We make small metal and plastic components for other firms, on our own lines and with our own toolroom, and want a first product under our own name for museum and gift shops.
It is a wind-up tin toy robot that walks across a table.

1. We plan 20,000 a year, in ten editions of 2,000 that differ only in decoration. All editions must share the same tools.
2. Works cost is to be EUR 9 or less, with assembly. Tools come from our own toolroom, so hand time and bought parts weigh most.
3. It must stand in our carton, 170 mm high, 100 mm wide and 50 mm deep inside, with its key in place and its arms down.
4. It may weigh 120 g at most, with the key.
5. One full winding must carry it at least 120 mm over a smooth table and last at least 12 seconds.
6. It must set off by itself when the key is let go.
7. Winding may take 0.06 N m at most. The key must pull out by hand. Forced on when fully wound, it must bear the 0.34 N m of the EN 71-1 torque test.
8. It must stand on a slope of 10 degrees, facing any way, with its arms down.
9. Both arms must turn a full circle by hand, each by itself, and stay at any angle.
10. It must survive a drop of 20 mm onto one foot. Count this as 60 N upward on whatever lands first.

The designer's answer:

**Small walking loads, large hand loads**

I expect about 100 g, a weight of 0.98 N. Walking therefore asks little. The two abuse cases ask most of the metal: 0.34 N m on the key and 60 N under one foot.

**Legs that stay still**

Legs that swing look natural, but then the robot must balance on one foot. The feet are 26 mm wide and their middles 32.5 mm apart, so the inner edge of each lies 3 mm outside the robot's middle. With one leg in the air it would fall. Feet that reach past the middle would collide, unless each is cut away round the other.

So the legs are fixed, and a steel strip inside each one pushes two toes out through the sole. The toes lift that side, sweep back and withdraw, while the other foot still stands.

The feet are 43 mm long and stand on tabs folded under their soles. With the centre of mass about 75 mm up by estimate, the robot tips at atan(21/75), about 15 degrees.

**The key belongs in the flank**

The key stands out 27 mm. In the back it would reach 15.5 + 27.4 = 43 mm behind the middle, and the toe caps 21.5 mm in front: 64 mm in a carton of 50. It would also need a right-angle gear to the crank. In the left flank the whole width is about 84 mm, and every shaft lies across the body.

**Steps from one spring**

Each crank has a throw of 1.7 mm. The strip's cross bar, guided in the leg, is 35.5 mm below the crank and 43.5 mm above the toes, so they sweep 3.4 × 43.5/35.5 = 4.2 mm. About 4 mm of that is on the table. For 120 mm I need 30 crank turns.

The mainspring is a strip 10 × 0.15 mm, with 717 mm in its coils. It gives 2π × 206,000 × 10 × 0.15³/12/717 = 5.1 N mm per turn. It closes solid after 7.5 turns of the key and keeps one turn of preload, so it gives 8.5 × 5.1 = 43 N mm when full, and 10 N mm after 6.5 turns of walking.

A gear of 56 to 10 makes 6.5 × 5.6 = 36 crank turns, or about 145 mm. Lifting one side takes 0.98 × 25.8/42 = 0.60 N at the toe, times 1.7 mm = 1.0 N mm at the crank. At the end of the walk there is 10/5.6 = 1.8 N mm before friction. A ratio of 9 would walk further but leave only 1.1 N mm.

**Making it last**

Unbraked, the spring would run off at once. An air fan small enough for the torso does next to nothing at a few hundred rpm. I use a clockwork brake instead: 45 to 10 teeth drive a seven-point star, which rocks a steel pallet with a weight bar 23 mm long. Its inertia sets the pace, about 16 seconds by estimate. The bar stops on the frame's top crosspiece at 9.5 degrees each way. Within that swing the star's flanks should push the horns aside from rest, so the robot needs no starter.

**Shafts and plates for the drop**

Two plates of 0.5 mm steel, 18 mm apart, carry all four shafts in plain holes with about 0.1 mm of play. One stroke pierces all the holes of a plate, so the die sets the gear distances.

The crankshaft is one hard-drawn wire of 2 mm, cranked at both ends after it lies in the frame. The strip sits 6.75 mm outside the plate, so 60 N bends the wire with 60 × 6.75/0.785 = 516 MPa. Such wire yields at 600 or more.

The strip is 0.6 mm thick and its stem 7 mm wide. Between foot and floor the stem buckles at π² × 210,000 × 0.126/42.2² = 147 N. Bending asks more, when a front toe lands first. Above the cross bar the stem must clear the key and lies 10.4 mm behind that toe, so 60 N bends it with 60 × 10.4/4.9 = 127 MPa. The toe's swing and the thrust bring this to about 170, and soft steel yields at about 200. A stem of 4 mm there would be bent with 60 × 10.4/1.6 = 390.

Below the cross bar the stem stands further forward, so the load crosses the bar on a slant. The bar is 6 mm high, which leaves a neck 6.7 mm wide. With the toe swung forward, 60 N bends it with 60 × 10/4.5 = 133 MPa before the thrust, less than the stem above. In a bar of 4 mm it would be about 240.

**A body that is printed flat**

Ten decorations on one set of dies mean printing the sheet before it is formed. A torso drawn 63 mm deep would take several draws and drag the print. I fold it as one band with a lap at the back. Only shallow pieces are drawn: feet, shoulder cap, neck, ears and arms.

The sheet is 0.23 mm steel, tinned and coated. The torso's band then weighs 2 × (41 + 31) × 63 × 0.23 × 0.00785 = 16 g. In 0.5 mm sheet it would be 36 g, and the other shells would grow alike, which the 120 g would not bear. Only the floor, which carries the motor, is thicker, at 0.8 mm. At 0.5 mm it might start to yield locally at about 25 N on a crank pin; at 0.8 mm that becomes 25 × (0.8/0.5)² = 64 N, too near the 60 of the drop to rest on a guess.

**Cost decides the joints and the shafts**

Screws, solder and turned shafts all cost hand time or bought parts. The shells hold by tabs, mostly 3.2 mm wide, folded through slots. The shafts are wire or headed blanks, with short knurls for the wheels and pinched ears or collars as shoulders.

Each small pinion is moulded in one with its wheel, one in nylon and one in acetal so that unlike plastics run together. The main wheel, click, pallet and strips are blanked. The only bought parts are two M2 washers. There is no wiring.

**A key that a hand can't twist off**

The arbor is square wire, 2.4 mm across its flats, and the key slides 6 mm over it. The key is die-cast in zinc, with the socket formed by a slide.

The neck of its wings is 3.8 × 1.5 mm. With a shear yield of 127 MPa it carries 127 × 1.5² × (3 × 3.8 − 1.5)/6 = 470 N mm when fully yielded. At 0.9 mm thick it would carry 180, under the 340 of the test.

**Arms that stay put**

A 2 mm rod runs through the torso, knurled into the left flank so that one arm can't turn the other. A coil spring, squeezed by 3.1 mm at 1.9 N/mm, presses each arm outward with 6 N. With a friction of 0.2 at two faces of about 1.5 mm radius this holds 3.6 N mm. The arm's weight asks about 0.4.

The key keeps the arms short. Its shank starts 39.2 − 2.3 = 36.9 mm from the rod, and an arm that hung to the torso's foot, 57 mm long, would meet it. From rod to claw tip the arms reach 35.2 mm, so the left one passes above the key with 1.7 mm to spare.

**Assembly and service**

- The wheels are pressed on their shafts, and the spring, main wheel and click go on the arbor.
- The shafts stand in the frame while the plate comes down. Their ends differ in height, so they enter one after another.
- The crankshaft is cranked and the strips are hung on its pins.
- The legs are tabbed to the floor, the motor is lowered with its strips inside them, and the feet and soles follow.
- Head, cap and arms go on the torso, which is lowered over the motor and tabbed under the floor.

Each strip stands in the floor's slot, and its pin ends 1.3 mm short of the flank. It would have to bend about 3 mm sideways to come off. The motor is oiled once, at assembly. Reaching it later means unfolding tabs, which won't bear it often.

**Check against the brief**

1. Editions: met. All decoration is print on common blanks.
2. EUR 9: not costed, which must be done before tools are made. Folded tabs, wire shafts and the moulded wheel-and-pinions serve it.
3. Carton: met, at about 150 high, 84 wide and 43 mm deep in 170 × 100 × 50.
4. Mass: about 100 g by estimate, to be weighed.
5. Walk: 145 mm without slip and about 16 seconds, both to be tested.
6. Self-starting: to be tested.
7. Winding: 43 N mm of the 60 allowed by calculation, plus a few for the click. A strip 5% too thick would make it 50, so it is to be measured. The key comes out, with 0.1 mm of play on the arbor. The 0.34 N m twist is to be tested: the neck's surface starts to yield near 0.28, so it may keep a slight twist. If it does, the neck must be 1.8 mm thick, to start near 0.39.
8. Slope: about 15 degrees by calculation with the toes in. With a toe out, as in most positions of the crank, it is less: the toe can tilt the robot 5 degrees more, which leaves about 10.6 for the 10 asked. That rests on an estimated centre of mass, so it is to be tested. If it falls short, the feet must be longer, for which the carton has 7 mm.
9. Arms: met by calculation, with 3.6 N mm of hold against 0.4, the left one with the key in (1.7 mm clear) or out.
10. Drop: not shown yet. If a front toe lands first, the strip's stem sees about 170 MPa of the usual 200, but DC01 is sure of only 140, so it needs a grade with a higher guaranteed yield. The floor bears about 64 N on a crank pin by estimate; it must be worked out, or made 1 mm thick for 100 N. The crankshaft sees 516 MPa of 600, still without the knurl and pinched ears beside the plates, which must be reckoned in. Drop tests must confirm all three before release.

Two more weak spots: the moulded teeth have sharp roots, which the moulds must round, and some shell edges are bare sheet that must pass the sharp-edge test. Any edge within a finger's reach that fails must be hemmed or folded inward before release, which takes wider blanks and another die stage; a folded tab has no room for a hem, so its edge must be coined blunt instead. The model that follows has no hems or coined edges yet.

design.py (build123d, millimetres) builds the pieces and their assembly, and ends with product, the parts list, where each made piece names the folder of its shop programs. Part 1 of 2:

FILE: design.py
"""A clockwork pin walker of tinplate, held together by folded tabs."""

from itertools import accumulate
from math import acos, atan2, cos, degrees, hypot, pi, radians, sin, tan

from build123d import *


# Sheet and tabs
TIN = 0.23  # tinplate of the shells
BEND_R = TIN
TAB_R = TIN / 2
TAB_W = 3.2
TAB_L = 2.2
TAB_CORNER_R = 1
TAB_PLAY = 0.15
SLOT_L = TAB_W + 2 * TAB_PLAY
SLOT_W = TIN + 2 * TAB_R

# Feet
FOOT_TOP = 6
FOOT_RIM = 2 * TIN
FOOT_L = 43
FOOT_W = 26.2
FOOT_TOE_W = 12
FOOT_CORNER_R = 3
FOOT_SKIRT_TOP = 1.8
FOOT_STEP = 0.7
FOOT_STEP_ANGLE = 50
FOOT_DRAFT = 9
FOOT_EDGE_R = 0.75
STRIP_SLOT_W = 1
FOOT_SLOT_L = 19.6
SOLE_SLOT = (1.6, 9)

# Legs
LEG_X = 16.25
LEG_W = 8
LEG_D = 21
LEG_H = 42.2
LEG_CORNER_R = 0.5
LEG_TAB_Y = 6
LEG_WRAP_Z = (6.8, 33.4)
LEG_RELIEF = (0.5, 6.5)
LEG_FLAPS_Z = ((0.2, 4.7), (9, 31.2))
LEG_FLAP_W = 3.2
FLAP_CORNER_R = 1

# Torso
FLOOR_Z = FOOT_TOP + LEG_H
FLOOR_T = 0.8  # it carries the motor, and a drop on one toe
FLOOR_FLAP = (25, 3)
FLOOR_SLOT_L = LEG_D - 2 * TIN  # passes a strip's cross bar
TORSO_Z = FLOOR_Z + FLOOR_T
TORSO_W = 41
TORSO_D = 31
TORSO_H = 63
TORSO_CORNER_R = 1.25
TORSO_RIM_W = 3
TORSO_RIM_RELIEF = 0.5
TORSO_TAB_Y = 12.4  # on the flanks, between leg and corner
SEAM_LAP = (-2.5, 3.5)
SEAM_CLEAR = 3  # of the rim, either side of the seam
SEAM_JOGGLE = 30
SEAM_STEP = TIN + 0.03
SEAM_TAB_Z = (8, 31, 54)
KEY_HOLE = 7

# Shoulder cap and neck
CAP_Z = TORSO_Z + TORSO_H
CAP_INSET = TIN + TAB_R
CAP_H = 4.5
CAP_SKIRT = 0.2
CAP_TOP = (22.5, 16.5)
CAP_R = 1.5
CAP_TAB_X = 6.5
CAP_TAB_Y = 5
NECK_Z = CAP_Z + CAP_H
NECK_D = 18
NECK_H = 2.75
NECK_R = 1
NECK_TAB_X = 6

# Head; heights from its underside
HEAD_Z = NECK_Z + NECK_H
HEAD_W = 25
HEAD_D = 20
HEAD_H = 31
HEAD_CORNER_R = 1
HEAD_FLANGE = (17, 2.5)
CROWN_TAB_X = 5.6
BACK_TAB_Z = (8, 25)
CHIN_SLOT = (3.7, 1.1, 1.4)  # wide, high, height of its middle
CHIN_HOOK = 1.2
BROW = (6.3, 25.4, 8.8, 2.2, 0.3)  # x, z, wide, high, proud
EYE = (6.1, 20, 7.6, 4.8, 0.3)
MOUTH = (0, 5.1, 11.2, 4.8, 0.5)
EMBOSS_R = 0.35
NOSE_Z = (9.4, 19)
NOSE_W = 5.5
NOSE_PROUD = 1.4
NOSE_R = (NOSE_W**2 / 4 + NOSE_PROUD**2) / (2 * NOSE_PROUD)
NOSE_TIP_R = 0.4
NOSE_SLIT = 0.4
EAR_Z = 19.5
EAR_D = 11.4
EAR_H = 3
EAR_R = 1.3
EAR_TAB_W = 2
EAR_TAB_R = (EAR_D - TIN) / 2 - 0.05

# Shoulders and arms; an arm's x runs rearward from the rod, y up, z outward
SHOULDER_Y = 4.5
SHOULDER_Z = 106
ARM_X = 26.3
ARM_LEAN = 3.5
ARM_TOP = ((-6, 4.6), (6.3, 7.4))
ARM_ELBOW = ((5.9, -9.5), (4.3, -13))
WRIST_Y = -23.5  # so short that the left claw passes above the key
WRIST_X = (-4.3, 4.3)
ARM_T = 9
FOREARM_T = 6.5
ARM_CORNER_R = (2.5, 1.5)  # shoulder, wrist
ARM_EDGE_R = 1.3
ELBOW_R = 3
ARM_TAB_Y = (-4.5, -18.5)
LID_H = 2.7
LID_R = 0.75
LID_PLAY = 0.1
ARM_RIM = LID_R - ((LID_R - TIN) ** 2 - (LID_R - TIN - LID_PLAY) ** 2) ** 0.5  # where the shell seats in the lid's corner
ARM_SCARF = (-2.4, -0.8, 2.1)  # from, to, height: round the shoulder the wall ends just inside the lid, and is drawn less deep
BOSS_D = 5.5
BOSS_H = 0.5
CLAW_T = 1.2
CLAW_Z = 3.45
CLAW_D = 10.5
CLAW_L = 12.4
CLAW_NECK = 4.5
CLAW_JAW = (4, 7.2)  # wide, deep
CLAW_R = (2, 0.8)  # neck, tips
CLAW_TANG = 3
CLAW_HEAD = (3.9, 2, 0.5)
ROD_D = 2
ROD_HOLE = 2.15
ROD_KNURL = (2.1, 3)  # over its crests, long
ROD_GRIP = 2.05  # the hole in which the knurl bites
ROD_HEAD = (4, 0.8)
ROD_TIP = 30.5  # so far out that washer, free spring and lid are all on it before the spring is squeezed
ROD_PINCH = (0.8, 3.9, 2)  # thick, wide, long
WASHER = (2.2, 5, 0.3)  # ISO 7089 M2
COIL_D = 3.4
COIL_WIRE = 0.4
COIL_X = TORSO_W / 2 + WASHER[2]
COIL_L = ARM_X - BOSS_H - COIL_X
COIL_FREE = 8.1  # presses with 6 N
ROD_HALF = ARM_X - BOSS_H + TIN  # to where the lids bear

# Key; its x runs outward from the torso's flank
KEY_T = 1.5  # thicker than a steel key, so that the zinc neck bears a hand at the mainspring's stop
KEY_EDGE_R = 0.3
KEY_MOUTH = -7
KEY_TUBE = (4.5, 1.4)  # across its corners, their radius
KEY_SOCKET = (2.5, 0.55, 0.5)  # at its floor: across the flats, corner radius; draft
KEY_PINCH = (7.5, 13)  # from the full tube to the flat wings
KEY_FULLNESS = (1, 0.9, 0.65, 0.35, 0.1, 0)  # of the tube, at even steps along the pinch
KEY_RUN_OUT = (3.4, 0.28, 3)  # where the pinch has sunk into the wings: wide, edge radius, slope of its faces
KEY_NECK = 3.8
KEY_ROOT = 12.8  # where the wings' edges leave the neck
KEY_FLARE = 63  # of these edges
KEY_BLEND_R = (1.8, 6)  # at the neck and at the lobes
KEY_LOBE = (22.6, 7.4, 4.8)  # along the key, across it, radius
KEY_BRIDGE = 24.8

# Train; its x runs rearward from the arbor, y up, z to the robot's left
ARBOR_Y = -3
ARBOR_Z = 67.5
MODULE = 0.4
PRESSURE_ANGLE = 25
WHEEL_TOOTH = (0.95, 1.05)  # addendum and dedendum in modules: the wheels drive, and have the longer tips
PINION_TOOTH = (0.8, 1.25)
BACKLASH = 0.05  # off each wheel's tooth
MAIN_TEETH = 56
SECOND_TEETH = 45
PINION_TEETH = 10
MAIN_T = 0.8
CRANK_ANGLE = 65
CRANK_DISTANCE = MODULE * (MAIN_TEETH + PINION_TEETH) / 2
CRANK_AT = (CRANK_DISTANCE * cos(radians(CRANK_ANGLE)), CRANK_DISTANCE * sin(radians(CRANK_ANGLE)))
STAR_AT = (CRANK_AT[0], CRANK_AT[1] + MODULE * (SECOND_TEETH + PINION_TEETH) / 2)
PALLET_DISTANCE = 7.6
PALLET_AT = (STAR_AT[0], STAR_AT[1] + PALLET_DISTANCE)
PIVOT_D = 1.5  # the star's wire and the pallet's pivots
CRANK_D = 2
KNURL = (0.12, 3)  # over the wire, long
BORE_PLAY = 0.05  # the wheels slide along their wires up to the knurls
PINCH = (0.7, 1.4, 0.4)  # pinched up from a wire as its shoulder: high, wide, long
SHAFT_PLAY = 0.1
PRESS = 0.05
LEAD_IN = 0.3
POINT = (0.6, 0.7)  # tip and length of the cones that find the plate's holes and the strips' eyes
FRAME_HALF = 9  # inside the motor's plates
END_FLOAT = 0.2
TRAIN_HALF = FRAME_HALF - END_FLOAT

# Arbor, mainspring and click
SQUARE = (2.4, 0.5)  # the arbor's wire: across the flats, corner radius; it runs on its corners
SQUARE_ANGLE = 45  # the key's wings stand across two corners
ARBOR_HOLE = 3.1
ARBOR_END = 19.5  # the key's socket bottoms on it
ARBOR_PLAY = 0.05  # of what sits on it
SPRING_W = 10
SPRING_T = 0.15
SPRING_FIRST_R = 1.85
SPRING_ZONES = ((12, 0.25), (10, 0.55))  # turns and pitch, run down: close inside, so that all coils are strained about alike
SPRING_HOOK_R = 0.7
SPRING_HOOK_L = 2.5
SPRING_PRELOAD = 360  # degrees that the train's friction leaves in it
SPRING_GAP = 0.3  # to the lugs
SPRING_Z = PINCH[2] + ARBOR_PLAY + SPRING_W / 2 - TRAIN_HALF
MAIN_Z = SPRING_Z + SPRING_W / 2 + PINCH[2] + 2 * ARBOR_PLAY
CLICK_Z = MAIN_Z + MAIN_T + ARBOR_PLAY
CLICK_D = 19
CLICK_T = 0.2
TONGUE_X = 6.3
TONGUE_W = 1.8
TONGUE_Y = (-4.4, 2)
TONGUE_DIP = 5
TONGUE_GAP = 0.5
WINDOWS = 6
WINDOW = (2.6, 4.4, 0.3)  # wide, long, corner radius

# The mainspring's middle line: a square loop on the arbor, then half turns, as they lie when run down
LOOP_HALF = (SQUARE[0] + SPRING_T) / 2 + ARBOR_PLAY
LOOP_SIDE = 2 * (LOOP_HALF - SPRING_HOOK_R)
LOOP_R = LOOP_SIDE / 2**0.5 + SPRING_HOOK_R  # to its corners
SPRING_RADII = list(accumulate([pitch / 2 for turns, pitch in SPRING_ZONES for _ in range(2 * turns)], initial=SPRING_FIRST_R))[:-1]
SPRING_FRONT = 2 * sum(SPRING_RADII[::2]) - 2 * sum(SPRING_RADII[1::2]) - LOOP_R  # where the last half turn ends
SPRING_R = SPRING_RADII[-1]
SPRING_CORE = LOOP_R + SPRING_T / 2
WINDING_TURNS = round(((SPRING_CORE**2 + sum(SPRING_RADII) * SPRING_T) ** 0.5 - SPRING_CORE) / SPRING_T - len(SPRING_RADII) / 2, 1)  # until solid on the loop; the walk uses 6.5

# Moulded wheels and escapement
SECOND_Z = (1.5, 4.6, 5.8)  # where pinion, wheel and hub begin
STAR_Z = (0.2, 1.6, 3.2)  # where hub, star and pinion begin
HUB_D = 4  # at its root
HUB_DRAFT = 0.5
HUB_ROOT_R = 0.4
STAR_COLLAR = (2.5, 0.8)  # headed on its wire: across, long
PINION_ANGLES = (CRANK_ANGLE + 180 / PINION_TEETH, 90 + 180 / PINION_TEETH)
STAR_TEETH = 7
STAR_R = (3.7, 5.4)  # root and point, before rounding: the flanks push the horns 38 degrees or more off the staff
STAR_TIP_R = 0.25
PALLET_T = 1.2
PALLET_PIN = (5.4, 0.7)  # a horn's distance from the star's axis and its radius
PALLET_SPAN = 1.5 * 360 / STAR_TEETH
STAR_ANGLE = 90 + PALLET_SPAN / 2
PALLET_YOKE_R = 7.2
PALLET_YOKE_W = 1.5
PALLET_BOSS_D = 4.4
PALLET_WEIGHT = (23, 5, 0.8)  # long, wide, above the staff
PALLET_REST = 7
PALLET_BANK = 9.5  # degrees each way at which the weight meets the top spacer; a point passes at 6
PALLET_BORE = 2
STAFF_D = (PALLET_BORE - 0.05, 2.8)  # the shank that the pallet slides along, the shoulder that it stops on
STAFF_KNURL = (PALLET_BORE + PRESS, 1.5)  # over its crests, long

# Motor frame
FRAME_T = 0.5
SPACER_W = 7
BANK_W = 10  # the top spacer, whose edges bank the pallet
FRAME_FRONT = FRAME_T + SPRING_FRONT - SPRING_HOOK_R
FRAME_REAR = 14
FRAME_TOP = PALLET_AT[1] + (PALLET_WEIGHT[2] + PALLET_WEIGHT[1] / 2) / cos(radians(PALLET_BANK)) + BANK_W / 2 * tan(radians(PALLET_BANK)) - FRAME_T / 2
FRAME_SLOPE = ((FRAME_FRONT, 11), (-1.5, FRAME_TOP))
FRAME_BOTTOM = TORSO_Z - ARBOR_Z
FRAME_CORNER_R = 1.5
ANCHOR_Y = -13  # the front spacer, round which the mainspring hooks
SPACERS = (((FRAME_FRONT, ANCHOR_Y), (-1, 0), SPACER_W), ((FRAME_REAR, -9), (1, 0), SPACER_W), ((PALLET_AT[0], FRAME_TOP), (0, 1), BANK_W))  # root, way out, width
FRAME_FEET_X = (-7, 10)
FRAME_FOOT_W = 4
PLATE_WINDOWS = (((1.5, -10), 15, 10), ((-3, 9), 8, 9))  # middle, wide, high: to see and oil the train
LUG_ANGLES = (30, 100, 290)
LUG_W = 3
LUG_H = 6
PALLET_Z = (STAR_Z[1] + STAR_Z[2] - PALLET_T) / 2
PIVOT_END = 11.5  # through the frame into the jig that holds the shafts upright
PALLET_END, STAR_END = 13.2, 14.4  # the plate takes arbor, crank, star, pallet and tangs one after the other

# Cranks and walking strips
THROW = 1.7
CRANK_BEND = (10.5, 3)  # where it begins, radius of the wire's middle line
CRANK_HALF = 19  # so near the torso's flank that a strip can't leave its pin
STRIP_T = 0.6
STRIP_PLAY = 0.15
EYE_D = 13
STEM_W = 7  # bears a drop on the front toe
STEM_X = 2.3  # clear of the key
GUIDE_Z = 44
GUIDE_H = 6  # of the cross bar, which carries the drop from one stem to the other
FORK_Z = (3, 9)  # it stays in the foot's slot through the whole stroke
TOE_Y = 5.5
TOE_W = 3
TOE_Z = 0.45
CRANK_Y, CRANK_Z = ARBOR_Y + CRANK_AT[0], ARBOR_Z + CRANK_AT[1]

X, Y, Z = Vector(1, 0, 0), Vector(0, 1, 0), Vector(0, 0, 1)
SIDES = (1, -1)
ON_BASE = (Align.CENTER, Align.CENTER, Align.MIN)


def radial(radius, angle):
    return Vector(radius * cos(radians(angle)), radius * sin(radians(angle)))


def flap(root, heading, toward, width, path, t=TIN, r=BEND_R, corner=0.0):
    """A strip that leaves a sheet's edge at root, in the middle of its thickness. path: a straight, an angle, a straight and so on."""
    plane = Plane(origin=root, x_dir=heading, z_dir=toward)
    with BuildPart() as strip:
        for k, step in enumerate(path):
            if k % 2:
                way = 1 if step > 0 else -1
                axis = Axis(plane.origin + plane.z_dir * way * (r + t / 2), plane.y_dir * -way)
                with BuildSketch(Plane(plane.origin, plane.y_dir, plane.x_dir)):
                    Rectangle(width, t)
                revolve(axis=axis, revolution_arc=abs(step))
                arm, heading, toward = (v.rotate(axis, abs(step)) for v in (plane.origin - axis.position, plane.x_dir, plane.z_dir))
                plane = Plane(axis.position + arm, heading, toward)
            elif step > 1e-6:
                with BuildSketch(plane) as land:
                    Rectangle(step, width, align=(Align.MIN, Align.CENTER))
                    if corner and k == len(path) - 1:
                        fillet(land.vertices().group_by(Axis.X)[-1], corner)
                extrude(amount=t / 2, both=True)
                plane = Plane(plane.origin + plane.x_dir * step, plane.x_dir, plane.z_dir)
    return strip.part


def joggle_run(step, angle, t=TIN, r=BEND_R):
    """The straight between the two bends of a joggle."""
    return (step - (2 * r + t) * (1 - cos(radians(angle)))) / sin(radians(angle))


def tab_path(rise, folded, length=TAB_L, t=TIN):
    """Through what the tab holds, then flat over it; straight as it leaves the press."""
    return [rise - t / 2, 90, length] if folded else [rise - t / 2 + pi / 2 * t + length]


def tab(root, heading, toward, folded, rise=TIN, width=TAB_W, t=TIN):
    return flap(root, heading, toward, width, tab_path(rise, folded, t=t), t, t / 2, TAB_CORNER_R)


def hollowed(form):
    """The tin skin of a drawn form, open at its rim."""
    with BuildPart() as skin:
        add(form)
        offset(amount=-TIN, openings=skin.faces().sort_by(Axis.Z)[0])
    return skin.part


def shaft_profile(steps, start=None, end=None):
    """(r, z) round a shaft. steps: diameter, from, to; start, end: tip and length of a cone there."""
    points = [(diameter / 2, z) for diameter, *ends in steps for z in ends]
    (r0, z0), (r1, z1) = points[0], points[-1]
    low = [(start[0] / 2, z0), (r0, z0 + start[1])] if start else points[:1]
    high = [(r1, z1 - end[1]), (end[0] / 2, z1)] if end else points[-1:]
    return list(dict.fromkeys([(0, z0), *low, *points[1:-1], *high, (0, z1)]))


def lead_in(diameter):
    return diameter - 2 * LEAD_IN, LEAD_IN


def shaft(steps, start=None, end=None):
    with BuildPart() as part:
        with BuildSketch(Plane.XZ):
            Polygon(*shaft_profile(steps, start, end), align=None)
        revolve(axis=Axis.Z)
    return part.part


def pinched_ears(across, z):
    """Two ears that stand out from a wire, from z upward."""
    with BuildPart() as ears:
        with BuildSketch(Plane.XY.offset(z)):
            SlotOverall(across + 2 * PINCH[0], PINCH[1])
        extrude(amount=PINCH[2])
    return ears.part


def level(edges, z):
    """The edges that lie flat at height z."""
    return [e for e in edges if abs(e.bounding_box().min.Z - z) < 1e-3 and abs(e.bounding_box().max.Z - z) < 1e-3]


# ---- Feet and legs ----

FOOT_CORNERS = [Vector(*p) for p in ((FOOT_TOE_W / 2, -FOOT_L / 2), (FOOT_W / 2, 0), (FOOT_TOE_W / 2, FOOT_L / 2), (-FOOT_TOE_W / 2, FOOT_L / 2), (-FOOT_W / 2, 0), (-FOOT_TOE_W / 2, -FOOT_L / 2))]
FOOT_SIDES = [((a + b) / 2, Z.cross(b - a).normalized()) for a, b in zip(FOOT_CORNERS, FOOT_CORNERS[1:] + FOOT_CORNERS[:1])]  # middle, way in
LEG_TABS = [(sx * (LEG_W - TIN) / 2, sy * LEG_TAB_Y) for sx in SIDES for sy in SIDES]


def foot_outline():
    with BuildSketch() as outline:
        Polygon(*FOOT_CORNERS, align=None)
        fillet(outline.vertices(), FOOT_CORNER_R)
    return outline.sketch


def foot_form(rim=FOOT_RIM):
    step_top = FOOT_SKIRT_TOP + FOOT_STEP / tan(radians(FOOT_STEP_ANGLE))
    with BuildPart() as form:
        with BuildSketch(Plane.XY.offset(rim)):
            add(foot_outline())
        extrude(amount=FOOT_SKIRT_TOP - rim)
        extrude(form.faces().sort_by(Axis.Z)[-1], amount=step_top - FOOT_SKIRT_TOP, taper=FOOT_STEP_ANGLE)
        extrude(form.faces().sort_by(Axis.Z)[-1], amount=FOOT_TOP - step_top, taper=FOOT_DRAFT)
        for z in (FOOT_TOP, step_top, FOOT_SKIRT_TOP):
            fillet(level(form.edges(), z), FOOT_EDGE_R)
    return form.part


def foot_shell(folded):
    with BuildPart() as shell:
        add(hollowed(foot_form()))
        for middle, inward in FOOT_SIDES:  # tabs under the sole
            add(tab(middle + inward * TIN / 2 + Z * FOOT_RIM, -Z, inward, folded))
    return shell.part


def foot_slots():
    with BuildSketch(Plane.XY.offset(FOOT_TOP)) as slots:
        Rectangle(STRIP_SLOT_W, FOOT_SLOT_L)
        with Locations(*LEG_TABS):
            Rectangle(SLOT_W, SLOT_L)
    return slots.sketch


def make_foot(folded=True):
    with BuildPart() as foot:
        add(foot_shell(folded))
        extrude(foot_slots(), amount=-2 * TIN, mode=Mode.SUBTRACT)
    return foot.part


def make_sole():
    with BuildPart() as sole:
        with BuildSketch():
            add(foot_outline())
            with Locations(*[Plane(middle, inward, Z).location for middle, inward in FOOT_SIDES]):
                Rectangle(2 * (TIN + TAB_R), SLOT_L, mode=Mode.SUBTRACT)
            with GridLocations(0, 2 * TOE_Y, 1, 2):
                RectangleRounded(*SOLE_SLOT, TIN, mode=Mode.SUBTRACT)
        extrude(amount=TIN)
    return sole.part


def make_leg(folded=True):
    """The outer channel, open toward -x."""
    web, wall, edge = (LEG_W - TIN) / 2, (LEG_D - TIN) / 2, TIN - LEG_W / 2
    web_half = LEG_D / 2 - TIN - LEG_CORNER_R
    with BuildPart() as leg:
        with Locations((web, 0, 0)):
            Box(TIN, 2 * web_half, LEG_H, align=ON_BASE)
        for s in SIDES:
            add(flap((web, s * web_half, LEG_H / 2), Y * s, -X, LEG_H, [0, 90, LEG_W - 2 * TIN - LEG_CORNER_R], r=LEG_CORNER_R))
            with Locations((edge, s * wall, LEG_H)):
                Box(2 * LEG_RELIEF[0], 2 * TIN, 2 * LEG_RELIEF[1], mode=Mode.SUBTRACT)
            for z in LEG_WRAP_Z:  # round the leg plate
                add(tab((edge, s * wall, z), -X, Y * -s, folded))
            add(tab((web, s * LEG_TAB_Y, LEG_H), Z, -X, folded, FLOOR_T))  # into the floor
            add(tab((web, s * LEG_TAB_Y, 0), -Z, X, folded))  # into the foot
    return leg.part


def make_leg_plate(folded=True):
    x = (TIN - LEG_W) / 2
    with BuildPart() as plate:
        with Locations((x, 0, 0)):
            Box(TIN, LEG_D, LEG_H, align=ON_BASE)
        for s in SIDES:
            with Locations(*[(x, s * LEG_D / 2, z) for z in LEG_WRAP_Z]):
                Box(2 * TIN, 2 * (TIN + TAB_R), SLOT_L, mode=Mode.SUBTRACT)
            for low, high in LEG_FLAPS_Z:
                add(flap((x, s * LEG_D / 2, (low + high) / 2), Y * s, X, high - low, [0, 90, LEG_FLAP_W], r=TAB_R, corner=FLAP_CORNER_R))
            add(tab((x, s * LEG_TAB_Y, LEG_H), Z, -X, folded, FLOOR_T))
            add(tab((x, s * LEG_TAB_Y, 0), -Z, -X, folded))
    return plate.part


# ---- Torso ----


def make_floor():
    with BuildPart() as floor:
        with BuildSketch():
            RectangleRounded(TORSO_W, TORSO_D, TORSO_CORNER_R)
            with GridLocations(TORSO_W, 2 * LEG_TAB_Y, 2, 2):  # the legs' tabs
                Rectangle(TORSO_W - 2 * LEG_X - LEG_W + 2 * (TIN + TAB_R), SLOT_L, mode=Mode.SUBTRACT)
            with GridLocations(TORSO_W, 2 * TORSO_TAB_Y, 2, 2):  # the torso's tabs
                Rectangle(2 * (TIN + TAB_R), SLOT_L, mode=Mode.SUBTRACT)
            with GridLocations(2 * LEG_X - LEG_W + TIN, 2 * LEG_TAB_Y, 2, 2):  # the leg plates' tabs
                Rectangle(FLOOR_T, SLOT_L, mode=Mode.SUBTRACT)
            with GridLocations(2 * LEG_X, 0, 2, 1):  # the walking strips
                Rectangle(STRIP_SLOT_W, FLOOR_SLOT_L, mode=Mode.SUBTRACT)
            with Locations(*[(s * (FRAME_HALF + FRAME_T / 4), ARBOR_Y + x) for s in SIDES for x in FRAME_FEET_X]):  # the motor's tangs
                Rectangle(1.5 * FRAME_T + SHAFT_PLAY, FRAME_FOOT_W + SHAFT_PLAY, mode=Mode.SUBTRACT)
        extrude(amount=FLOOR_T)
        for s in SIDES:
            add(flap((0, s * TORSO_D / 2, FLOOR_T / 2), Y * s, Z, FLOOR_FLAP[0], [0, 90, FLOOR_FLAP[1]], FLOOR_T, FLOOR_T / 2, FLAP_CORNER_R))
    return floor.part


CAP_TABS = [(Vector(x * CAP_TAB_X, s * TORSO_D / 2), Y * -s) for s in SIDES for x in SIDES] + [(Vector(s * TORSO_W / 2, y * CAP_TAB_Y), X * -s) for s in SIDES for y in SIDES]  # on the wall's outside, way in


def make_torso(folded=True):
    """One band, folded round four corners and lapped at the back."""
    high, r = TORSO_H - BEND_R - TIN, TORSO_CORNER_R - TIN
    wide, deep = TORSO_W - 2 * TORSO_CORNER_R, TORSO_D - 2 * TORSO_CORNER_R
    wall_x, wall_y = (TORSO_W - TIN) / 2, (TORSO_D - TIN) / 2
    rim, rim_end = [0, 90, TORSO_RIM_W - BEND_R - TIN], wide / 2 - TORSO_RIM_RELIEF
    with BuildPart() as torso:
        with Locations((0, -wall_y, 0)):
            Box(wide, TIN, high, align=ON_BASE)
        add(flap((wide / 2, -wall_y, high / 2), X, Y, high, [0, 90, deep, 90, wide / 2 - TIN], r=r))
        add(flap((-wide / 2, -wall_y, high / 2), -X, Y, high, [0, 90, deep, 90, wide / 2 + SEAM_LAP[0]], r=r))
        # Seam
        add(flap((SEAM_LAP[0], wall_y, high / 2), X, -Y, high, [0, SEAM_JOGGLE, joggle_run(SEAM_STEP, SEAM_JOGGLE), -SEAM_JOGGLE, SEAM_LAP[1] - SEAM_LAP[0]]))
        with Locations(*[(0, wall_y - SEAM_STEP, z) for z in SEAM_TAB_Z]):
            Box(SLOT_W, TIN, SLOT_L, mode=Mode.SUBTRACT)
        for z in SEAM_TAB_Z:
            add(flap((TIN, wall_y, z), -X, -Y, TAB_W, [0, 90, *tab_path(SEAM_STEP - TAB_R, folded)], r=TAB_R, corner=TAB_CORNER_R))
        # Rim, slotted for the cap's tabs
        add(flap((0, -wall_y, high), Z, Y, 2 * rim_end, rim))
        for s in SIDES:
            add(flap((s * wall_x, 0, high), Z, X * -s, TORSO_D - 2 * (TORSO_RIM_W + TORSO_RIM_RELIEF), rim))
            add(flap((s * (rim_end + SEAM_CLEAR) / 2, wall_y, high), Z, -Y, rim_end - SEAM_CLEAR, rim))
        with Locations(*[Plane(at + Z * high, inward, Z).location for at, inward in CAP_TABS]):
            Box(2 * (CAP_INSET + TIN + TAB_R), SLOT_L, 1, align=ON_BASE, mode=Mode.SUBTRACT)
        with BuildSketch(Plane.YZ):
            with Locations((SHOULDER_Y, SHOULDER_Z - TORSO_Z)):
                Circle(ROD_HOLE / 2)
        extrude(amount=-TORSO_W, mode=Mode.SUBTRACT)
        with BuildSketch(Plane.YZ):
            with Locations((SHOULDER_Y, SHOULDER_Z - TORSO_Z)):
                Circle(ROD_GRIP / 2)
            with Locations((ARBOR_Y, ARBOR_Z - TORSO_Z)):
                Circle(KEY_HOLE / 2)
        extrude(amount=TORSO_W, mode=Mode.SUBTRACT)
        for s in SIDES:
            for y in SIDES:  # under the floor
                add(tab((s * wall_x, y * TORSO_TAB_Y, 0), -Z, X * -s, folded, FLOOR_T))
    return torso.part


def cap_form(rim=0.0):
    wide, deep = TORSO_W - 2 * (CAP_INSET + CAP_R), TORSO_D - 2 * (CAP_INSET + CAP_R)
    with BuildPart() as form:
        with BuildSketch(Plane.XY.offset(CAP_SKIRT)):
            Rectangle(wide, deep)
        with BuildSketch(Plane.XY.offset(CAP_H - CAP_R)):
            Rectangle(*CAP_TOP)
        loft()
        extrude(form.faces().sort_by(Axis.Z)[0], amount=CAP_SKIRT - rim + 1)
        offset(amount=CAP_R, kind=Kind.ARC)
        split(bisect_by=Plane.XY.offset(rim))
    return form.part


def neck_slots():
    with BuildSketch() as slots:
        with GridLocations(2 * NECK_TAB_X, 0, 2, 1):
            Rectangle(SLOT_W, SLOT_L)
    return slots.sketch


def cap_shell(folded):
    with BuildPart() as shell:
        add(hollowed(cap_form()))
        for at, inward in CAP_TABS:
            add(tab(at + inward * (CAP_INSET + TIN / 2), -Z, inward, folded))
    return shell.part


def make_cap(folded=True):
    with BuildPart() as cap:
        add(cap_shell(folded))
        extrude(neck_slots(), amount=CAP_H, mode=Mode.SUBTRACT)
    return cap.part


# ---- Head ----


def cup_form(diameter, top, radius, rim=0.0):
    with BuildPart() as form:
        with BuildSketch(Plane.XY.offset(rim)):
            Circle(diameter / 2)
        extrude(amount=top - rim)
        fillet(level(form.edges(), top), radius)
    return form.part


def make_neck():
    with BuildPart() as neck:
        add(hollowed(cup_form(NECK_D, NECK_H, NECK_R)))
        extrude(neck_slots(), amount=NECK_H, mode=Mode.SUBTRACT)
    return neck.part


def make_ear(folded=True):
    rim = 0 if folded else -tab_path(TIN, False)[0]
    with BuildPart() as ear:
        add(hollowed(cup_form(EAR_D, EAR_H, EAR_R, rim)))
        if folded:  # four tabs
            for angle in range(0, 360, 90):
                add(flap(radial(EAR_TAB_R, angle), -Z, -radial(1, angle), EAR_TAB_W, tab_path(TIN, True), r=TAB_R))
        else:
            with BuildSketch():
                Circle(EAR_D)
                with PolarLocations(EAR_D / 2, 4):
                    Rectangle(1, EAR_TAB_W, mode=Mode.SUBTRACT)
            extrude(amount=rim, mode=Mode.SUBTRACT)
    return ear.part


def face_form(inset, back, low, high):
    """Face and cheeks, lying face up: the outside, or with inset the inside."""
    top, lean = HEAD_D / 2 - inset, inset * tan(radians(22.5))
    with BuildPart() as form:
        with Locations((0, low, back)):
            Box(HEAD_W - 2 * inset, high - low, top - back, align=(Align.CENTER, Align.MIN, Align.MIN))
        fillet(form.edges().filter_by(Axis.Y).group_by(Axis.Z)[-1], HEAD_CORNER_R - inset)
        for x, y, wide, tall, proud in (BROW, EYE, MOUTH):
            with BuildSketch(Plane.XY.offset(top)):
                with Locations(*{(x, y), (-x, y)}):
                    RectangleRounded(wide - 2 * lean, tall - 2 * lean, proud + EMBOSS_R - lean)
            extrude(amount=proud, taper=45)
        for proud in {BROW[4], EYE[4], MOUTH[4]}:
            fillet(level(form.edges(), top + proud), EMBOSS_R - inset)
        with BuildSketch(Plane.XZ.offset(-NOSE_Z[0] + TIN - inset)):
            with Locations((0, HEAD_D / 2 + NOSE_PROUD - NOSE_R)):
                Circle(NOSE_R - inset)
        with BuildSketch(Plane.XZ.offset(-NOSE_Z[1])):
            with Locations((0, HEAD_D / 2 + TIN / 4 - NOSE_TIP_R)):
                Circle(NOSE_TIP_R - inset)
        loft()
    return form.part


def head_front_shell(folded):
    """Lies face up: y is the head's height, z points forward."""
    back, face, cheek = TIN - HEAD_D / 2, (HEAD_D - TIN) / 2, (HEAD_W - TIN) / 2
    with BuildPart() as shell:
        add(face_form(0, back, TIN, HEAD_H - TIN))
        add(face_form(TIN, back - 1, -1, HEAD_H + 1), mode=Mode.SUBTRACT)
        fillet(shell.edges().filter_by(Axis.X).group_by(Axis.Z)[0], 2 * BEND_R)
        for s in SIDES:
            add(tab((s * CROWN_TAB_X, HEAD_H - TIN, face), Y, -Z, folded))
            for y in BACK_TAB_Z:
                add(tab((s * cheek, y, back), -Z, X * -s, folded))
    return shell.part


def face_slots():
    """Under the nose, and for the chin tab."""
    with BuildSketch() as slots:
        with Locations((0, NOSE_Z[0] - NOSE_SLIT / 2)):
            Rectangle(NOSE_W + NOSE_SLIT, NOSE_SLIT)
        with Locations((0, CHIN_SLOT[2])):
            Rectangle(*CHIN_SLOT[:2])
    return slots.sketch


def ear_slots():
    with BuildSketch(Plane.YZ) as slots:
        with Locations((EAR_Z, 0)):
            with PolarLocations(EAR_TAB_R, 4):
                Rectangle(SLOT_W, EAR_TAB_W + 2 * TAB_PLAY)
    return slots.sketch


def make_head_front(folded=True):
    with BuildPart() as front:
        add(head_front_shell(folded))
        extrude(face_slots(), amount=HEAD_D, mode=Mode.SUBTRACT)
        extrude(ear_slots(), amount=HEAD_W, both=True, mode=Mode.SUBTRACT)
    return front.part


def make_head_back(folded=True):
    """Back, crown and underside."""
    corner, notch = BEND_R + TIN, 2 * (TIN + TAB_R)
    neck_tab = tab_path(NECK_H + TIN - TAB_R, folded)
    with BuildPart() as back:
        with Locations((0, (HEAD_D - TIN) / 2, HEAD_H / 2)):
            Box(HEAD_W, TIN, HEAD_H - 2 * corner)
        for s in SIDES:
            add(flap((0, (HEAD_D - TIN) / 2, HEAD_H / 2 + s * (HEAD_H / 2 - corner)), Z * s, -Y, HEAD_W, [0, 90, HEAD_D - corner], corner=HEAD_CORNER_R))
            for x in SIDES:
                add(flap((x * HEAD_W / 2, 0, HEAD_H / 2 + s * (HEAD_H - TIN) / 2), X * x, Z * -s, HEAD_FLANGE[0], [0, 90, HEAD_FLANGE[1]], r=TAB_R, corner=FLAP_CORNER_R))
        for s in SIDES:
            with Locations(*[(s * HEAD_W / 2, HEAD_D / 2, z) for z in BACK_TAB_Z]):
                Box(notch, 1, SLOT_L, mode=Mode.SUBTRACT)
            with Locations((s * CROWN_TAB_X, -HEAD_D / 2, HEAD_H)):
                Box(SLOT_L, notch, 1, mode=Mode.SUBTRACT)
        # Two long tabs, cut out of the underside, pass through neck and cap
        Box(2 * (NECK_TAB_X + TIN), TAB_W + 4 * TIN, 1, mode=Mode.SUBTRACT)
        for s in SIDES:
            with Locations((s * (NECK_TAB_X + TIN), 0, 0)):
                Box(2 * TIN, TAB_W + 4 * TIN, 1, mode=Mode.SUBTRACT)
            add(flap((s * (NECK_TAB_X + 2 * TIN), 0, TIN / 2), X * -s, -Z, TAB_W, [TIN, 90, *neck_tab], r=TAB_R, corner=TAB_CORNER_R))
        # The chin tab turns up and hooks into the slot under the mouth
        rise = CHIN_SLOT[2] - CHIN_SLOT[1] / 2 - TIN - 2 * TAB_R
        hook = [0, 90, rise, 90, CHIN_HOOK] if folded else [pi * TIN + rise + CHIN_HOOK]
        add(flap((0, -HEAD_D / 2, TIN / 2), -Y, Z, TAB_W, hook, r=TAB_R, corner=FLAP_CORNER_R))
    return back.part


# ---- Arms ----

ARM_CORNERS = [Vector(*p) for p in (ARM_TOP[0], (WRIST_X[0], WRIST_Y), (WRIST_X[1], WRIST_Y), ARM_ELBOW[1], ARM_ELBOW[0], ARM_TOP[1])]
ARM_TABS = [  # on the shell's outside, way in
    (a + (b - a) * ((y - a.Y) / (b.Y - a.Y)), Z.cross(b - a).normalized())
    for a, b in zip(ARM_CORNERS, ARM_CORNERS[1:]) for y in ARM_TAB_Y if min(a.Y, b.Y) < y < max(a.Y, b.Y)
]
WRIST_MID = sum(WRIST_X) / 2
ROD_PLANE = Plane.XY.rotated((-ARM_LEAN, 0, 0))


def arm_outline(grow=0.0):
    with BuildSketch() as outline:
        Polygon(*ARM_CORNERS, align=None)
        fillet(outline.vertices().filter_by_position(Axis.Y, ARM_ELBOW[1][1], ARM_ELBOW[0][1]), ELBOW_R)
        fillet([v for v in outline.vertices() if v.Y > 0], ARM_CORNER_R[0])
        fillet(outline.vertices().group_by(Axis.Y)[0], ARM_CORNER_R[1])
        if grow:
            offset(amount=grow)
    return outline.sketch


def arm_form(inset=0.0, rim=ARM_RIM):
    """The arm's outer half: the outside, or with inset the inside."""
    upper, lower = ARM_ELBOW[0][1], ARM_ELBOW[1][1]
    with BuildPart() as form:
        with BuildSketch(Plane.YZ) as side:
            Polygon((WRIST_Y - 2, rim - 2), (10, rim - 2), (10, ARM_T), (upper, ARM_T), (lower, FOREARM_T), (WRIST_Y - 2, FOREARM_T), align=None)
            fillet(side.vertices().filter_by_position(Axis.X, lower, upper), ELBOW_R)
            if inset:
                offset(amount=-inset)
        extrude(amount=10, both=True)
        with BuildSketch(Plane.XY.offset(rim)):
            add(arm_outline(-inset))
        extrude(amount=ARM_T + 2 - rim, mode=Mode.INTERSECT)
        crown = [f for f in form.faces() if f.normal_at().Z > 0.3]
        walls = [e for f in form.faces() if abs(f.normal_at().Z) < 0.01 for e in f.edges()]
        fillet([e for f in crown for e in f.edges() if e in walls], ARM_EDGE_R - inset)
    return form.part


def arm_shell(folded):
    start, end, high = ARM_SCARF
    with BuildPart() as shell:
        add(arm_form())
        add(arm_form(TIN, rim=0), mode=Mode.SUBTRACT)
        with BuildSketch(Plane.YZ):
            Polygon((start, 0), (10, 0), (10, high), (end, high), (start, ARM_RIM), align=None)
        extrude(amount=10, both=True, mode=Mode.SUBTRACT)
        for at, inward in ARM_TABS:
            add(tab(at + inward * TIN / 2 + Z * ARM_RIM, -Z, inward, folded, rise=ARM_RIM))
    return shell.part


def wrist_slot():
    with BuildSketch(Plane.XZ.offset(-WRIST_Y)) as slot:
        with Locations((WRIST_MID, CLAW_Z)):
            Rectangle(CLAW_TANG + SHAFT_PLAY, CLAW_T + SHAFT_PLAY)
    return slot.sketch


def make_left_arm(folded=True):
    with BuildPart() as arm:
        add(arm_shell(folded))
        extrude(wrist_slot(), amount=1, both=True, mode=Mode.SUBTRACT)
    return arm.part


def make_right_arm(folded=True):
    with BuildPart() as arm:
        add(make_left_arm(folded))
        mirror(about=Plane.YZ, mode=Mode.REPLACE)
    return arm.part


def lid_form(inset=0.0, rim=LID_H):
    """The arm's inner half, with a boss that stands square to the rod: the outside, or with inset the inside."""
    radius = BOSS_D / 2 - inset * tan(radians(22.5))
    with BuildPart() as form:
        with BuildSketch(Plane.XY.offset(inset)):
            add(arm_outline(TIN + LID_PLAY - inset))
        extrude(amount=rim - inset)
        fillet(level(form.edges(), inset), LID_R - inset)
        with Locations(ROD_PLANE.offset(inset - BOSS_H)):
            Cone(radius, radius + 1, 1, align=ON_BASE)
    return form.part


def lid_shell():
    with BuildPart() as shell:
        add(lid_form())
        add(lid_form(TIN, LID_H + 1), mode=Mode.SUBTRACT)
    return shell.part


def lid_slots():
    with BuildSketch() as slots:
        with Locations(*[Plane(at + inward * (TIN + TAB_R / 2), inward, Z).location for at, inward in ARM_TABS]):
            Rectangle(3 * TIN, SLOT_L)
    return slots.sketch


def make_left_lid():
    with BuildPart() as lid:
        add(lid_shell())
        extrude(lid_slots(), amount=LID_R, both=True, mode=Mode.SUBTRACT)
        with Locations(ROD_PLANE):
            Cylinder(ROD_HOLE / 2, 4, mode=Mode.SUBTRACT)
    return lid.part


def make_right_lid():
    with BuildPart() as lid:
        add(make_left_lid())
        mirror(about=Plane.YZ, mode=Mode.REPLACE)
    return lid.part


def make_claw(staked=True):
    middle = CLAW_D / 2 - CLAW_L
    spare = CLAW_HEAD[0] * CLAW_HEAD[1] * CLAW_HEAD[2] / (CLAW_TANG * CLAW_T)
    with BuildPart() as claw:
        with BuildSketch() as outline:
            Rectangle(CLAW_NECK, -middle, align=(Align.CENTER, Align.MAX))
            with Locations((0, middle)):
                Circle(CLAW_D / 2)
            fillet(outline.vertices().group_by(Axis.Y)[-2], CLAW_R[0])
            with Locations((0, -CLAW_L)):
                SlotOverall(2 * CLAW_JAW[1], CLAW_JAW[0], rotation=90, mode=Mode.SUBTRACT)
            fillet(outline.vertices().group_by(Axis.Y)[0], CLAW_R[1])
            Rectangle(CLAW_TANG, TIN if staked else TIN + spare, align=(Align.CENTER, Align.MIN))
        extrude(amount=CLAW_T / 2, both=True)
        if staked:
            with Locations((0, TIN + CLAW_HEAD[2] / 2)):
                Box(CLAW_HEAD[0], CLAW_HEAD[2], CLAW_HEAD[1])
    return claw.part


ROD_KNURL_Z = (TORSO_W / 2 - ROD_KNURL[1] / 2, TORSO_W / 2 + ROD_KNURL[1] / 2)
ROD_STEPS = [(ROD_D, -ROD_TIP, ROD_KNURL_Z[0]), (ROD_KNURL[0], *ROD_KNURL_Z), (ROD_D, ROD_KNURL_Z[1], ROD_HALF), (ROD_HEAD[0], ROD_HALF, ROD_HALF + ROD_HEAD[1])]


def make_rod(pinched=True):
    """Its head keeps the left arm on, and a pinched flat the right one. Pinched ears stake it between the torso's flanks, and a knurl in the left one keeps one arm from turning the other."""
    thick, wide, long = ROD_PINCH
    with BuildPart() as rod:
        add(shaft(ROD_STEPS, POINT))
        if pinched:
            for z in (TIN - TORSO_W / 2, TORSO_W / 2 - TIN - PINCH[2]):
                add(pinched_ears(ROD_D, z))
            with BuildSketch(Plane.XY.offset(-ROD_HALF)):
                Circle(ROD_D)
                Rectangle(wide, thick, mode=Mode.SUBTRACT)
            extrude(amount=-long, mode=Mode.SUBTRACT)
            with BuildSketch(Plane.XY.offset(-ROD_HALF)):
                SlotOverall(wide, thick)
            extrude(amount=-long)
    return rod.part


def ring(bore, diameter, length):
    with BuildPart() as tube:
        with BuildSketch():
            Circle(diameter / 2)
            Circle(bore / 2, mode=Mode.SUBTRACT)
        extrude(amount=length)
    return tube.part


def make_washer():
    return ring(*WASHER)


def make_shoulder_spring():  # the room that its coils take
    return ring(COIL_D - 2 * COIL_WIRE, COIL_D, COIL_L)


# ---- Motor ----


def frame_outline():
    """Both plates, with the bearing holes of the four shafts."""
    with BuildSketch() as outline:
        Polygon((FRAME_FRONT, FRAME_BOTTOM), (FRAME_REAR, FRAME_BOTTOM), (FRAME_REAR, FRAME_TOP), *FRAME_SLOPE[::-1], align=None)
        fillet(outline.vertices(), FRAME_CORNER_R)
        Circle(ARBOR_HOLE / 2, mode=Mode.SUBTRACT)
        with Locations(CRANK_AT):
            Circle((CRANK_D + SHAFT_PLAY) / 2, mode=Mode.SUBTRACT)
        with Locations(STAR_AT, PALLET_AT):
            Circle((PIVOT_D + SHAFT_PLAY) / 2, mode=Mode.SUBTRACT)
    return outline.sketch


def make_motor_frame(folded=True):
    t, z = FRAME_T, -FRAME_HALF - FRAME_T / 2
    radius = 2 * SPRING_R + SPRING_FRONT + SPRING_GAP + t / 2  # of the lugs that keep the spring out of the train
    with BuildPart() as frame:
        with BuildSketch(Plane.XY.offset(-FRAME_HALF)):
            add(frame_outline())
            for angle in LUG_ANGLES:
                with Locations(Location(radial(radius + 2 * t, angle), (0, 0, angle))):
                    Rectangle(LUG_H + 3 * t, LUG_W + 3 * t, align=(Align.MAX, Align.CENTER), mode=Mode.SUBTRACT)
        extrude(amount=-t)
        for angle in LUG_ANGLES:
            add(flap(radial(radius + 2 * t, angle) + Z * z, -radial(1, angle), Z, LUG_W, [t, 90, LUG_H - t / 2], t, t / 2, t))
        for root, out, width in SPACERS:
            root, out = Vector(*root), Vector(*out)
            add(flap(root + Z * z, out, Z, width, [0, 90, 2 * FRAME_HALF - t / 2], t, t / 2))
            add(tab(root + out * t + Z * FRAME_HALF, Z, -out, folded, t, t=t))
        for x in FRAME_FEET_X:
            add(tab((x, FRAME_BOTTOM, z), -Y, Z, folded, FLOOR_T, FRAME_FOOT_W, t))
    return frame.part

def make_motor_plate(folded=True):
    t = FRAME_T
    with BuildPart() as plate:
        with BuildSketch(Plane.XY.offset(FRAME_HALF)):
            add(frame_outline())
            for root, out, width in SPACERS:  # ears that rest on the spacers
                with Locations(Plane(root, Vector(*out), Z).location):
                    RectangleRounded(3 * t, width, t / 2)
                    Rectangle(3 * t, TAB_W + SHAFT_PLAY, align=(Align.MIN, Align.CENTER), mode=Mode.SUBTRACT)
            for middle, wide, high in PLATE_WINDOWS:
                with Locations(middle):
                    RectangleRounded(wide, high, FRAME_CORNER_R, mode=Mode.SUBTRACT)
        extrude(amount=t)
        for x in FRAME_FEET_X:
            add(tab((x, FRAME_BOTTOM, FRAME_HALF + t / 2), -Y, -Z, folded, FLOOR_T, FRAME_FOOT_W, t))
    return plate.part


SPRING_TAIL = radial(LOOP_HALF, 180 + SQUARE_ANGLE)
SPRING_HEADING = radial(1, 270 + SQUARE_ANGLE)


def spring_path():
    """The mainspring's middle line from its inner end, which is folded round the arbor's four flats: (length, 0) for a straight, (angle, radius) for a bend."""
    hook_y = ANCHOR_Y - SPACER_W / 2 + ((SPRING_HOOK_R - SPRING_T / 2) ** 2 - (FRAME_T / 2) ** 2) ** 0.5
    return [
        (LOOP_SIDE / 2, 0), *[(90, SPRING_HOOK_R), (LOOP_SIDE, 0)] * 3, (SQUARE_ANGLE, SPRING_HOOK_R),
        *[(180, radius) for radius in SPRING_RADII], (-hook_y, 0), (-180, SPRING_HOOK_R), (SPRING_HOOK_L, 0),
    ]


def make_mainspring():
    with BuildPart() as spring:
        with BuildSketch():
            with BuildLine():
                ends = []
                for side in SIDES:
                    at, heading = SPRING_TAIL + Z.cross(SPRING_HEADING) * side * SPRING_T / 2, SPRING_HEADING
                    ends.append([at])
                    for step, radius in spring_path():
                        edge = JernArc(at, heading, radius - side * SPRING_T / 2 * (1 if step > 0 else -1), step) if radius else Line(at, at + heading * step)
                        at, heading = edge @ 1, edge % 1
                    ends[-1].append(at)
                for a, b in zip(*ends):
                    Line(a, b)
            make_face()
        extrude(amount=SPRING_W / 2, both=True)
    return spring.part


STAFF_KNURL_Z = (PALLET_Z, PALLET_Z + STAFF_KNURL[1])
STAFF_STEPS = [(PIVOT_D, -PIVOT_END, -TRAIN_HALF), (STAFF_D[1], -TRAIN_HALF, PALLET_Z), (STAFF_KNURL[0], *STAFF_KNURL_Z), (STAFF_D[0], STAFF_KNURL_Z[1], TRAIN_HALF), (PIVOT_D, TRAIN_HALF, PALLET_END)]
STAR_KNURL_Z = (STAR_Z[0] + LEAD_IN, STAR_Z[0] + LEAD_IN + KNURL[1])
CRANK_KNURL_Z = (TRAIN_HALF - LEAD_IN - KNURL[1], TRAIN_HALF - LEAD_IN)


def knurled_wire(diameter, low, knurl, high):
    return [(diameter, low, knurl[0]), (diameter + KNURL[0], *knurl), (diameter, knurl[1], high)]


def make_arbor(pinched=True):
    """Square wire. Pinched ears hold it between the plates, and wheel and click on it."""
    with BuildPart() as arbor:
        with BuildSketch(Plane.XY.offset(-PIVOT_END)):
            RectangleRounded(SQUARE[0], *SQUARE)
        extrude(amount=PIVOT_END + ARBOR_END)
        chamfer(arbor.edges().filter_by(Plane.XY), LEAD_IN)
        if pinched:
            for z in (-TRAIN_HALF, MAIN_Z - ARBOR_PLAY - PINCH[2], CLICK_Z + CLICK_T, TRAIN_HALF - PINCH[2]):
                add(pinched_ears(SQUARE[0], z))
    return arbor.part


def gear_outline(teeth, addendum, dedendum):
    """Involute teeth, the first on +x."""
    pitch, alpha = MODULE * teeth / 2, radians(PRESSURE_ANGLE)
    base, root, tip = pitch * cos(alpha), pitch - MODULE * dedendum, pitch + MODULE * addendum
    half = (MODULE * pi / 2 - BACKLASH) / (2 * pitch) + tan(alpha) - alpha
    start = max(base, root)
    flank = [(r, degrees(half - tan(acos(base / r)) + acos(base / r))) for r in (start, (start + tip) / 2, tip)]
    with BuildSketch() as outline:
        with BuildLine():
            for k in range(teeth):
                a, foot = 360 * k / teeth, flank[0][1]
                for s in SIDES:
                    ThreePointArc(*[radial(r, a + s * w) for r, w in flank])
                    if start > root:
                        Line(radial(root, a + s * foot), radial(start, a + s * foot))
                RadiusArc(radial(tip, a - flank[2][1]), radial(tip, a + flank[2][1]), -tip)
                RadiusArc(radial(root, a + foot), radial(root, a + 360 / teeth - foot), -root)
        make_face()
    return outline.sketch


def make_main_wheel():
    with BuildPart() as wheel:
        with BuildSketch():
            add(gear_outline(MAIN_TEETH, *WHEEL_TOOTH).rotate(Axis.Z, CRANK_ANGLE))
            Circle(ARBOR_HOLE / 2, mode=Mode.SUBTRACT)
            with PolarLocations(0, WINDOWS):
                with Locations((TONGUE_X, TONGUE_Y[1] - WINDOW[1] / 2)):
                    RectangleRounded(*WINDOW, mode=Mode.SUBTRACT)
        extrude(amount=MAIN_T)
    return wheel.part


def make_click():
    """Two tongues dip into the main wheel's windows: they drive it one way and ride out the other."""
    r, dip = 5 * CLICK_T, radians(TONGUE_DIP)
    length = (TONGUE_Y[1] - TONGUE_Y[0] - TONGUE_GAP - (r + CLICK_T) * sin(dip)) / cos(dip)
    with BuildPart() as click:
        with BuildSketch():
            Circle(CLICK_D / 2)
            RectangleRounded(SQUARE[0] + ARBOR_PLAY, SQUARE[0] + ARBOR_PLAY, SQUARE[1], rotation=SQUARE_ANGLE, mode=Mode.SUBTRACT)
            with PolarLocations(0, 2):
                with Locations((TONGUE_X, TONGUE_Y[0])):
                    Rectangle(TONGUE_W + 2 * TONGUE_GAP, TONGUE_Y[1] - TONGUE_Y[0] + TONGUE_GAP, align=(Align.CENTER, Align.MIN), mode=Mode.SUBTRACT)
        extrude(amount=CLICK_T)
        for s in SIDES:
            add(flap((s * TONGUE_X, s * TONGUE_Y[0], CLICK_T / 2), Y * s, -Z, TONGUE_W, [TONGUE_GAP, TONGUE_DIP, length], CLICK_T, r, CLICK_T))
    return click.part


def pinion_outline(angle):
    return gear_outline(PINION_TEETH, *PINION_TOOTH).rotate(Axis.Z, angle)


def hub(root, end):
    with BuildPart() as boss:
        with BuildSketch(Plane.XY.offset(root)):
            Circle(HUB_D / 2)
        with BuildSketch(Plane.XY.offset(end)):
            Circle(HUB_D / 2 - abs(end - root) * tan(radians(HUB_DRAFT)))
        loft()
    return boss.part


def second_bore():
    bore = CRANK_D + BORE_PLAY
    return shaft([(bore, SECOND_Z[0], TRAIN_HALF)], end=(bore + 2 * LEAD_IN, LEAD_IN))


def make_second_wheel():
    """Pinion, wheel and hub are one moulding; the hub takes the crankshaft's knurl and bears on the plate."""
    pinion_z, wheel_z, hub_z = SECOND_Z
    with BuildPart() as wheel:
        with BuildSketch(Plane.XY.offset(wheel_z)):
            add(gear_outline(SECOND_TEETH, *WHEEL_TOOTH).rotate(Axis.Z, 90))
        extrude(amount=hub_z - wheel_z)
        with BuildSketch(Plane.XY.offset(pinion_z)):
            add(pinion_outline(PINION_ANGLES[0]))
        extrude(amount=wheel_z - pinion_z)
        add(hub(hub_z, TRAIN_HALF))
        fillet(min(level(wheel.edges(), hub_z), key=lambda e: e.distance_to((0, 0, hub_z))), HUB_ROOT_R)
        add(second_bore(), mode=Mode.SUBTRACT)
    return wheel.part


def star_bore():
    bore = PIVOT_D + BORE_PLAY
    return shaft([(bore, STAR_Z[0], TRAIN_HALF)], (bore + 2 * LEAD_IN, LEAD_IN))


def make_star_wheel():
    """Hub, star and pinion are one moulding; hub and star take the shaft's knurl, and the pinion's end bears on the plate."""
    hub_z, star_z, pinion_z = STAR_Z
    with BuildPart() as star:
        with BuildSketch(Plane.XY.offset(star_z)) as outline:
            Polygon(*[radial(STAR_R[k % 2], STAR_ANGLE + 180 * k / STAR_TEETH) for k in range(2 * STAR_TEETH)], align=None)
            fillet(outline.vertices(), STAR_TIP_R)
        extrude(amount=pinion_z - star_z)
        with BuildSketch(Plane.XY.offset(pinion_z)):
            add(pinion_outline(PINION_ANGLES[1]))
        extrude(amount=TRAIN_HALF - pinion_z)
        add(hub(star_z, hub_z))
        fillet(min(level(star.edges(), star_z), key=lambda e: e.distance_to((0, 0, star_z))), HUB_ROOT_R)
        add(star_bore(), mode=Mode.SUBTRACT)
    return star.part


def make_pallet():
    """An anchor with two round horns, which the star's points throw to and fro."""
    star, width = Vector(0, -PALLET_DISTANCE), 2 * PALLET_PIN[1]
    with BuildPart() as pallet:
        with BuildSketch():
            SlotArc(Edge.make_three_point_arc(*[star + radial(PALLET_YOKE_R, 90 + s * PALLET_SPAN / 2) for s in (-1, 0, 1)]), PALLET_YOKE_W)
            for s in SIDES:
                angle = 90 + s * PALLET_SPAN / 2
                with Locations(star + radial((PALLET_PIN[0] + PALLET_YOKE_R) / 2, angle)):
                    SlotCenterToCenter(PALLET_YOKE_R - PALLET_PIN[0], width, rotation=angle)
            Circle(PALLET_BOSS_D / 2)
            with Locations((0, PALLET_WEIGHT[2])):
                SlotOverall(*PALLET_WEIGHT[:2])
            Circle(PALLET_BORE / 2, mode=Mode.SUBTRACT)
        extrude(amount=PALLET_T)
    return pallet.part


def make_pallet_staff():
    return shaft(STAFF_STEPS, lead_in(PIVOT_D), POINT)


STAR_STEPS = [(PIVOT_D, -PIVOT_END, -TRAIN_HALF), (STAR_COLLAR[0], -TRAIN_HALF, STAR_COLLAR[1] - TRAIN_HALF), *knurled_wire(PIVOT_D, STAR_COLLAR[1] - TRAIN_HALF, STAR_KNURL_Z, STAR_END)]


def make_star_shaft():
    return shaft(STAR_STEPS, lead_in(PIVOT_D), POINT)


CRANK_SWEEP = acos(1 - THROW / (2 * CRANK_BEND[1]))  # of each of a crank's two bends
CRANK_PIN = CRANK_BEND[0] + 2 * CRANK_BEND[1] * sin(CRANK_SWEEP)  # where its pin begins
CRANK_WIRE = CRANK_BEND[0] + 2 * CRANK_BEND[1] * CRANK_SWEEP + CRANK_HALF - CRANK_PIN  # half its length while it is straight
CRANK_STEPS = knurled_wire(CRANK_D, -CRANK_WIRE, CRANK_KNURL_Z, CRANK_WIRE)


def make_crankshaft(cranked=True):
    """One wire, whose ends are cranked half a turn apart."""
    if not cranked:
        return shaft(CRANK_STEPS, POINT, POINT)
    start, radius = CRANK_BEND
    with BuildPart() as crankshaft:
        add(shaft(knurled_wire(CRANK_D, -start, CRANK_KNURL_Z, start)))
        add(pinched_ears(CRANK_D, -TRAIN_HALF))
        for s in SIDES:
            for x, z, centre in ((0, start, radius), (THROW, CRANK_PIN, THROW - radius)):
                with BuildSketch(Plane.XY.offset(s * z)):
                    with Locations((s * x, 0)):
                        Circle(CRANK_D / 2)
                revolve(axis=Axis((s * centre, 0, s * z), Y), revolution_arc=degrees(CRANK_SWEEP))
            with Locations(Plane((s * THROW, 0, 0), X, Z * s)):
                add(shaft([(CRANK_D, CRANK_PIN, CRANK_HALF)], end=POINT))
    return crankshaft.part


def make_walking_strip():
    """The eye rides on the crank's pin, the cross bar slides between the leg's walls, and the two toes tread through the sole."""
    guide = LEG_D - 2 * TIN - 2 * STRIP_PLAY
    hang = (Align.CENTER, Align.MAX)
    with BuildPart() as strip:
        with BuildSketch() as outline:
            with Locations((-CRANK_Y, GUIDE_Z - CRANK_Z)):
                Circle(guide / 2)
                Rectangle(guide, GUIDE_H, mode=Mode.INTERSECT)
                Rectangle(STEM_W, GUIDE_Z - FORK_Z[0], align=hang)
            with Locations((STEM_X, 0)):
                Rectangle(STEM_W, CRANK_Z - GUIDE_Z, align=hang)
            with Locations((-CRANK_Y, FORK_Z[1] - CRANK_Z)):
                Rectangle(2 * TOE_Y + TOE_W, FORK_Z[1] - FORK_Z[0], align=hang)
                with GridLocations(2 * TOE_Y, 0, 2, 1):
                    Rectangle(TOE_W, FORK_Z[1] - TOE_Z, align=hang)
            Circle(EYE_D / 2)
            fillet(outline.vertices().filter_by_position(Axis.Y, -CRANK_Z, -1), STRIP_T)
            Circle((CRANK_D + STRIP_PLAY) / 2, mode=Mode.SUBTRACT)
        extrude(amount=STRIP_T / 2, both=True)
    return strip.part


def key_wings(neck):
    along, across, radius = KEY_LOBE
    root = Vector(KEY_ROOT, KEY_NECK / 2)
    shoulder = root + radial((across + radius - root.Y) / sin(radians(KEY_FLARE)), KEY_FLARE)
    half = [Vector(neck, root.Y), root, shoulder, Vector(along, shoulder.Y), Vector(KEY_BRIDGE, across)]
    with BuildSketch() as wings:
        Polygon(*[(p.X, -p.Y) for p in half], *half[::-1], align=None)
        for corner, blend in zip((root, shoulder), KEY_BLEND_R):
            fillet([v for v in wings.vertices() if abs(v.X - corner.X) < 1e-3], blend)
        with Locations((along, across), (along, -across)):
            Circle(radius)
    return wings.sketch


def key_section(fullness):
    """The shank's outside: at 1 a well rounded square that stands on a corner, at 0 pinched flat."""
    wide, radius, slope = (flat + (full - flat) * fullness for flat, full in zip(KEY_RUN_OUT, (*KEY_TUBE, SQUARE_ANGLE)))
    lean, rise = sin(radians(slope)), cos(radians(slope))
    reach = (wide / 2 - radius) * lean + radius
    with BuildSketch() as outline:
        Polygon((reach / lean, 0), (0, reach / rise), (-reach / lean, 0), (0, -reach / rise), align=None)
        fillet([v for v in outline.vertices() if abs(v.Y) < 1e-6], radius)
        fillet([v for v in outline.vertices() if abs(v.X) < 1e-6], KEY_TUBE[1] * sin(radians(SQUARE_ANGLE)) / lean)
    return outline.sketch


def key_socket():
    across, corner, draft = KEY_SOCKET
    floor = ARBOR_END - TORSO_W / 2
    ease = (floor - KEY_MOUTH) * tan(radians(draft))
    with BuildPart() as socket:
        for x, grow in ((floor, 0), (KEY_MOUTH + LEAD_IN, ease), (KEY_MOUTH, ease + LEAD_IN / 2)):
            with BuildSketch(Plane.YZ.offset(x)):
                RectangleRounded(across + 2 * grow, across + 2 * grow, corner + grow, rotation=SQUARE_ANGLE)
        loft(ruled=True)
    return socket.part


def key_form():
    start, end = KEY_PINCH
    with BuildPart() as wings:
        extrude(key_wings(start), amount=KEY_T / 2, both=True)
        fillet(wings.edges().filter_by(Plane.XY), KEY_EDGE_R)
    with BuildPart() as form:
        for k, fullness in enumerate(KEY_FULLNESS):
            with BuildSketch(Plane.YZ.offset(start + (end - start) * k / (len(KEY_FULLNESS) - 1))):
                add(key_section(fullness))
        loft()
        extrude(form.faces().sort_by(Axis.X)[0], amount=start - KEY_MOUTH)
        add(wings.part)
    return form.part


def make_key():
    with BuildPart() as key:
        add(key_form())
        add(key_socket(), mode=Mode.SUBTRACT)
    return key.part
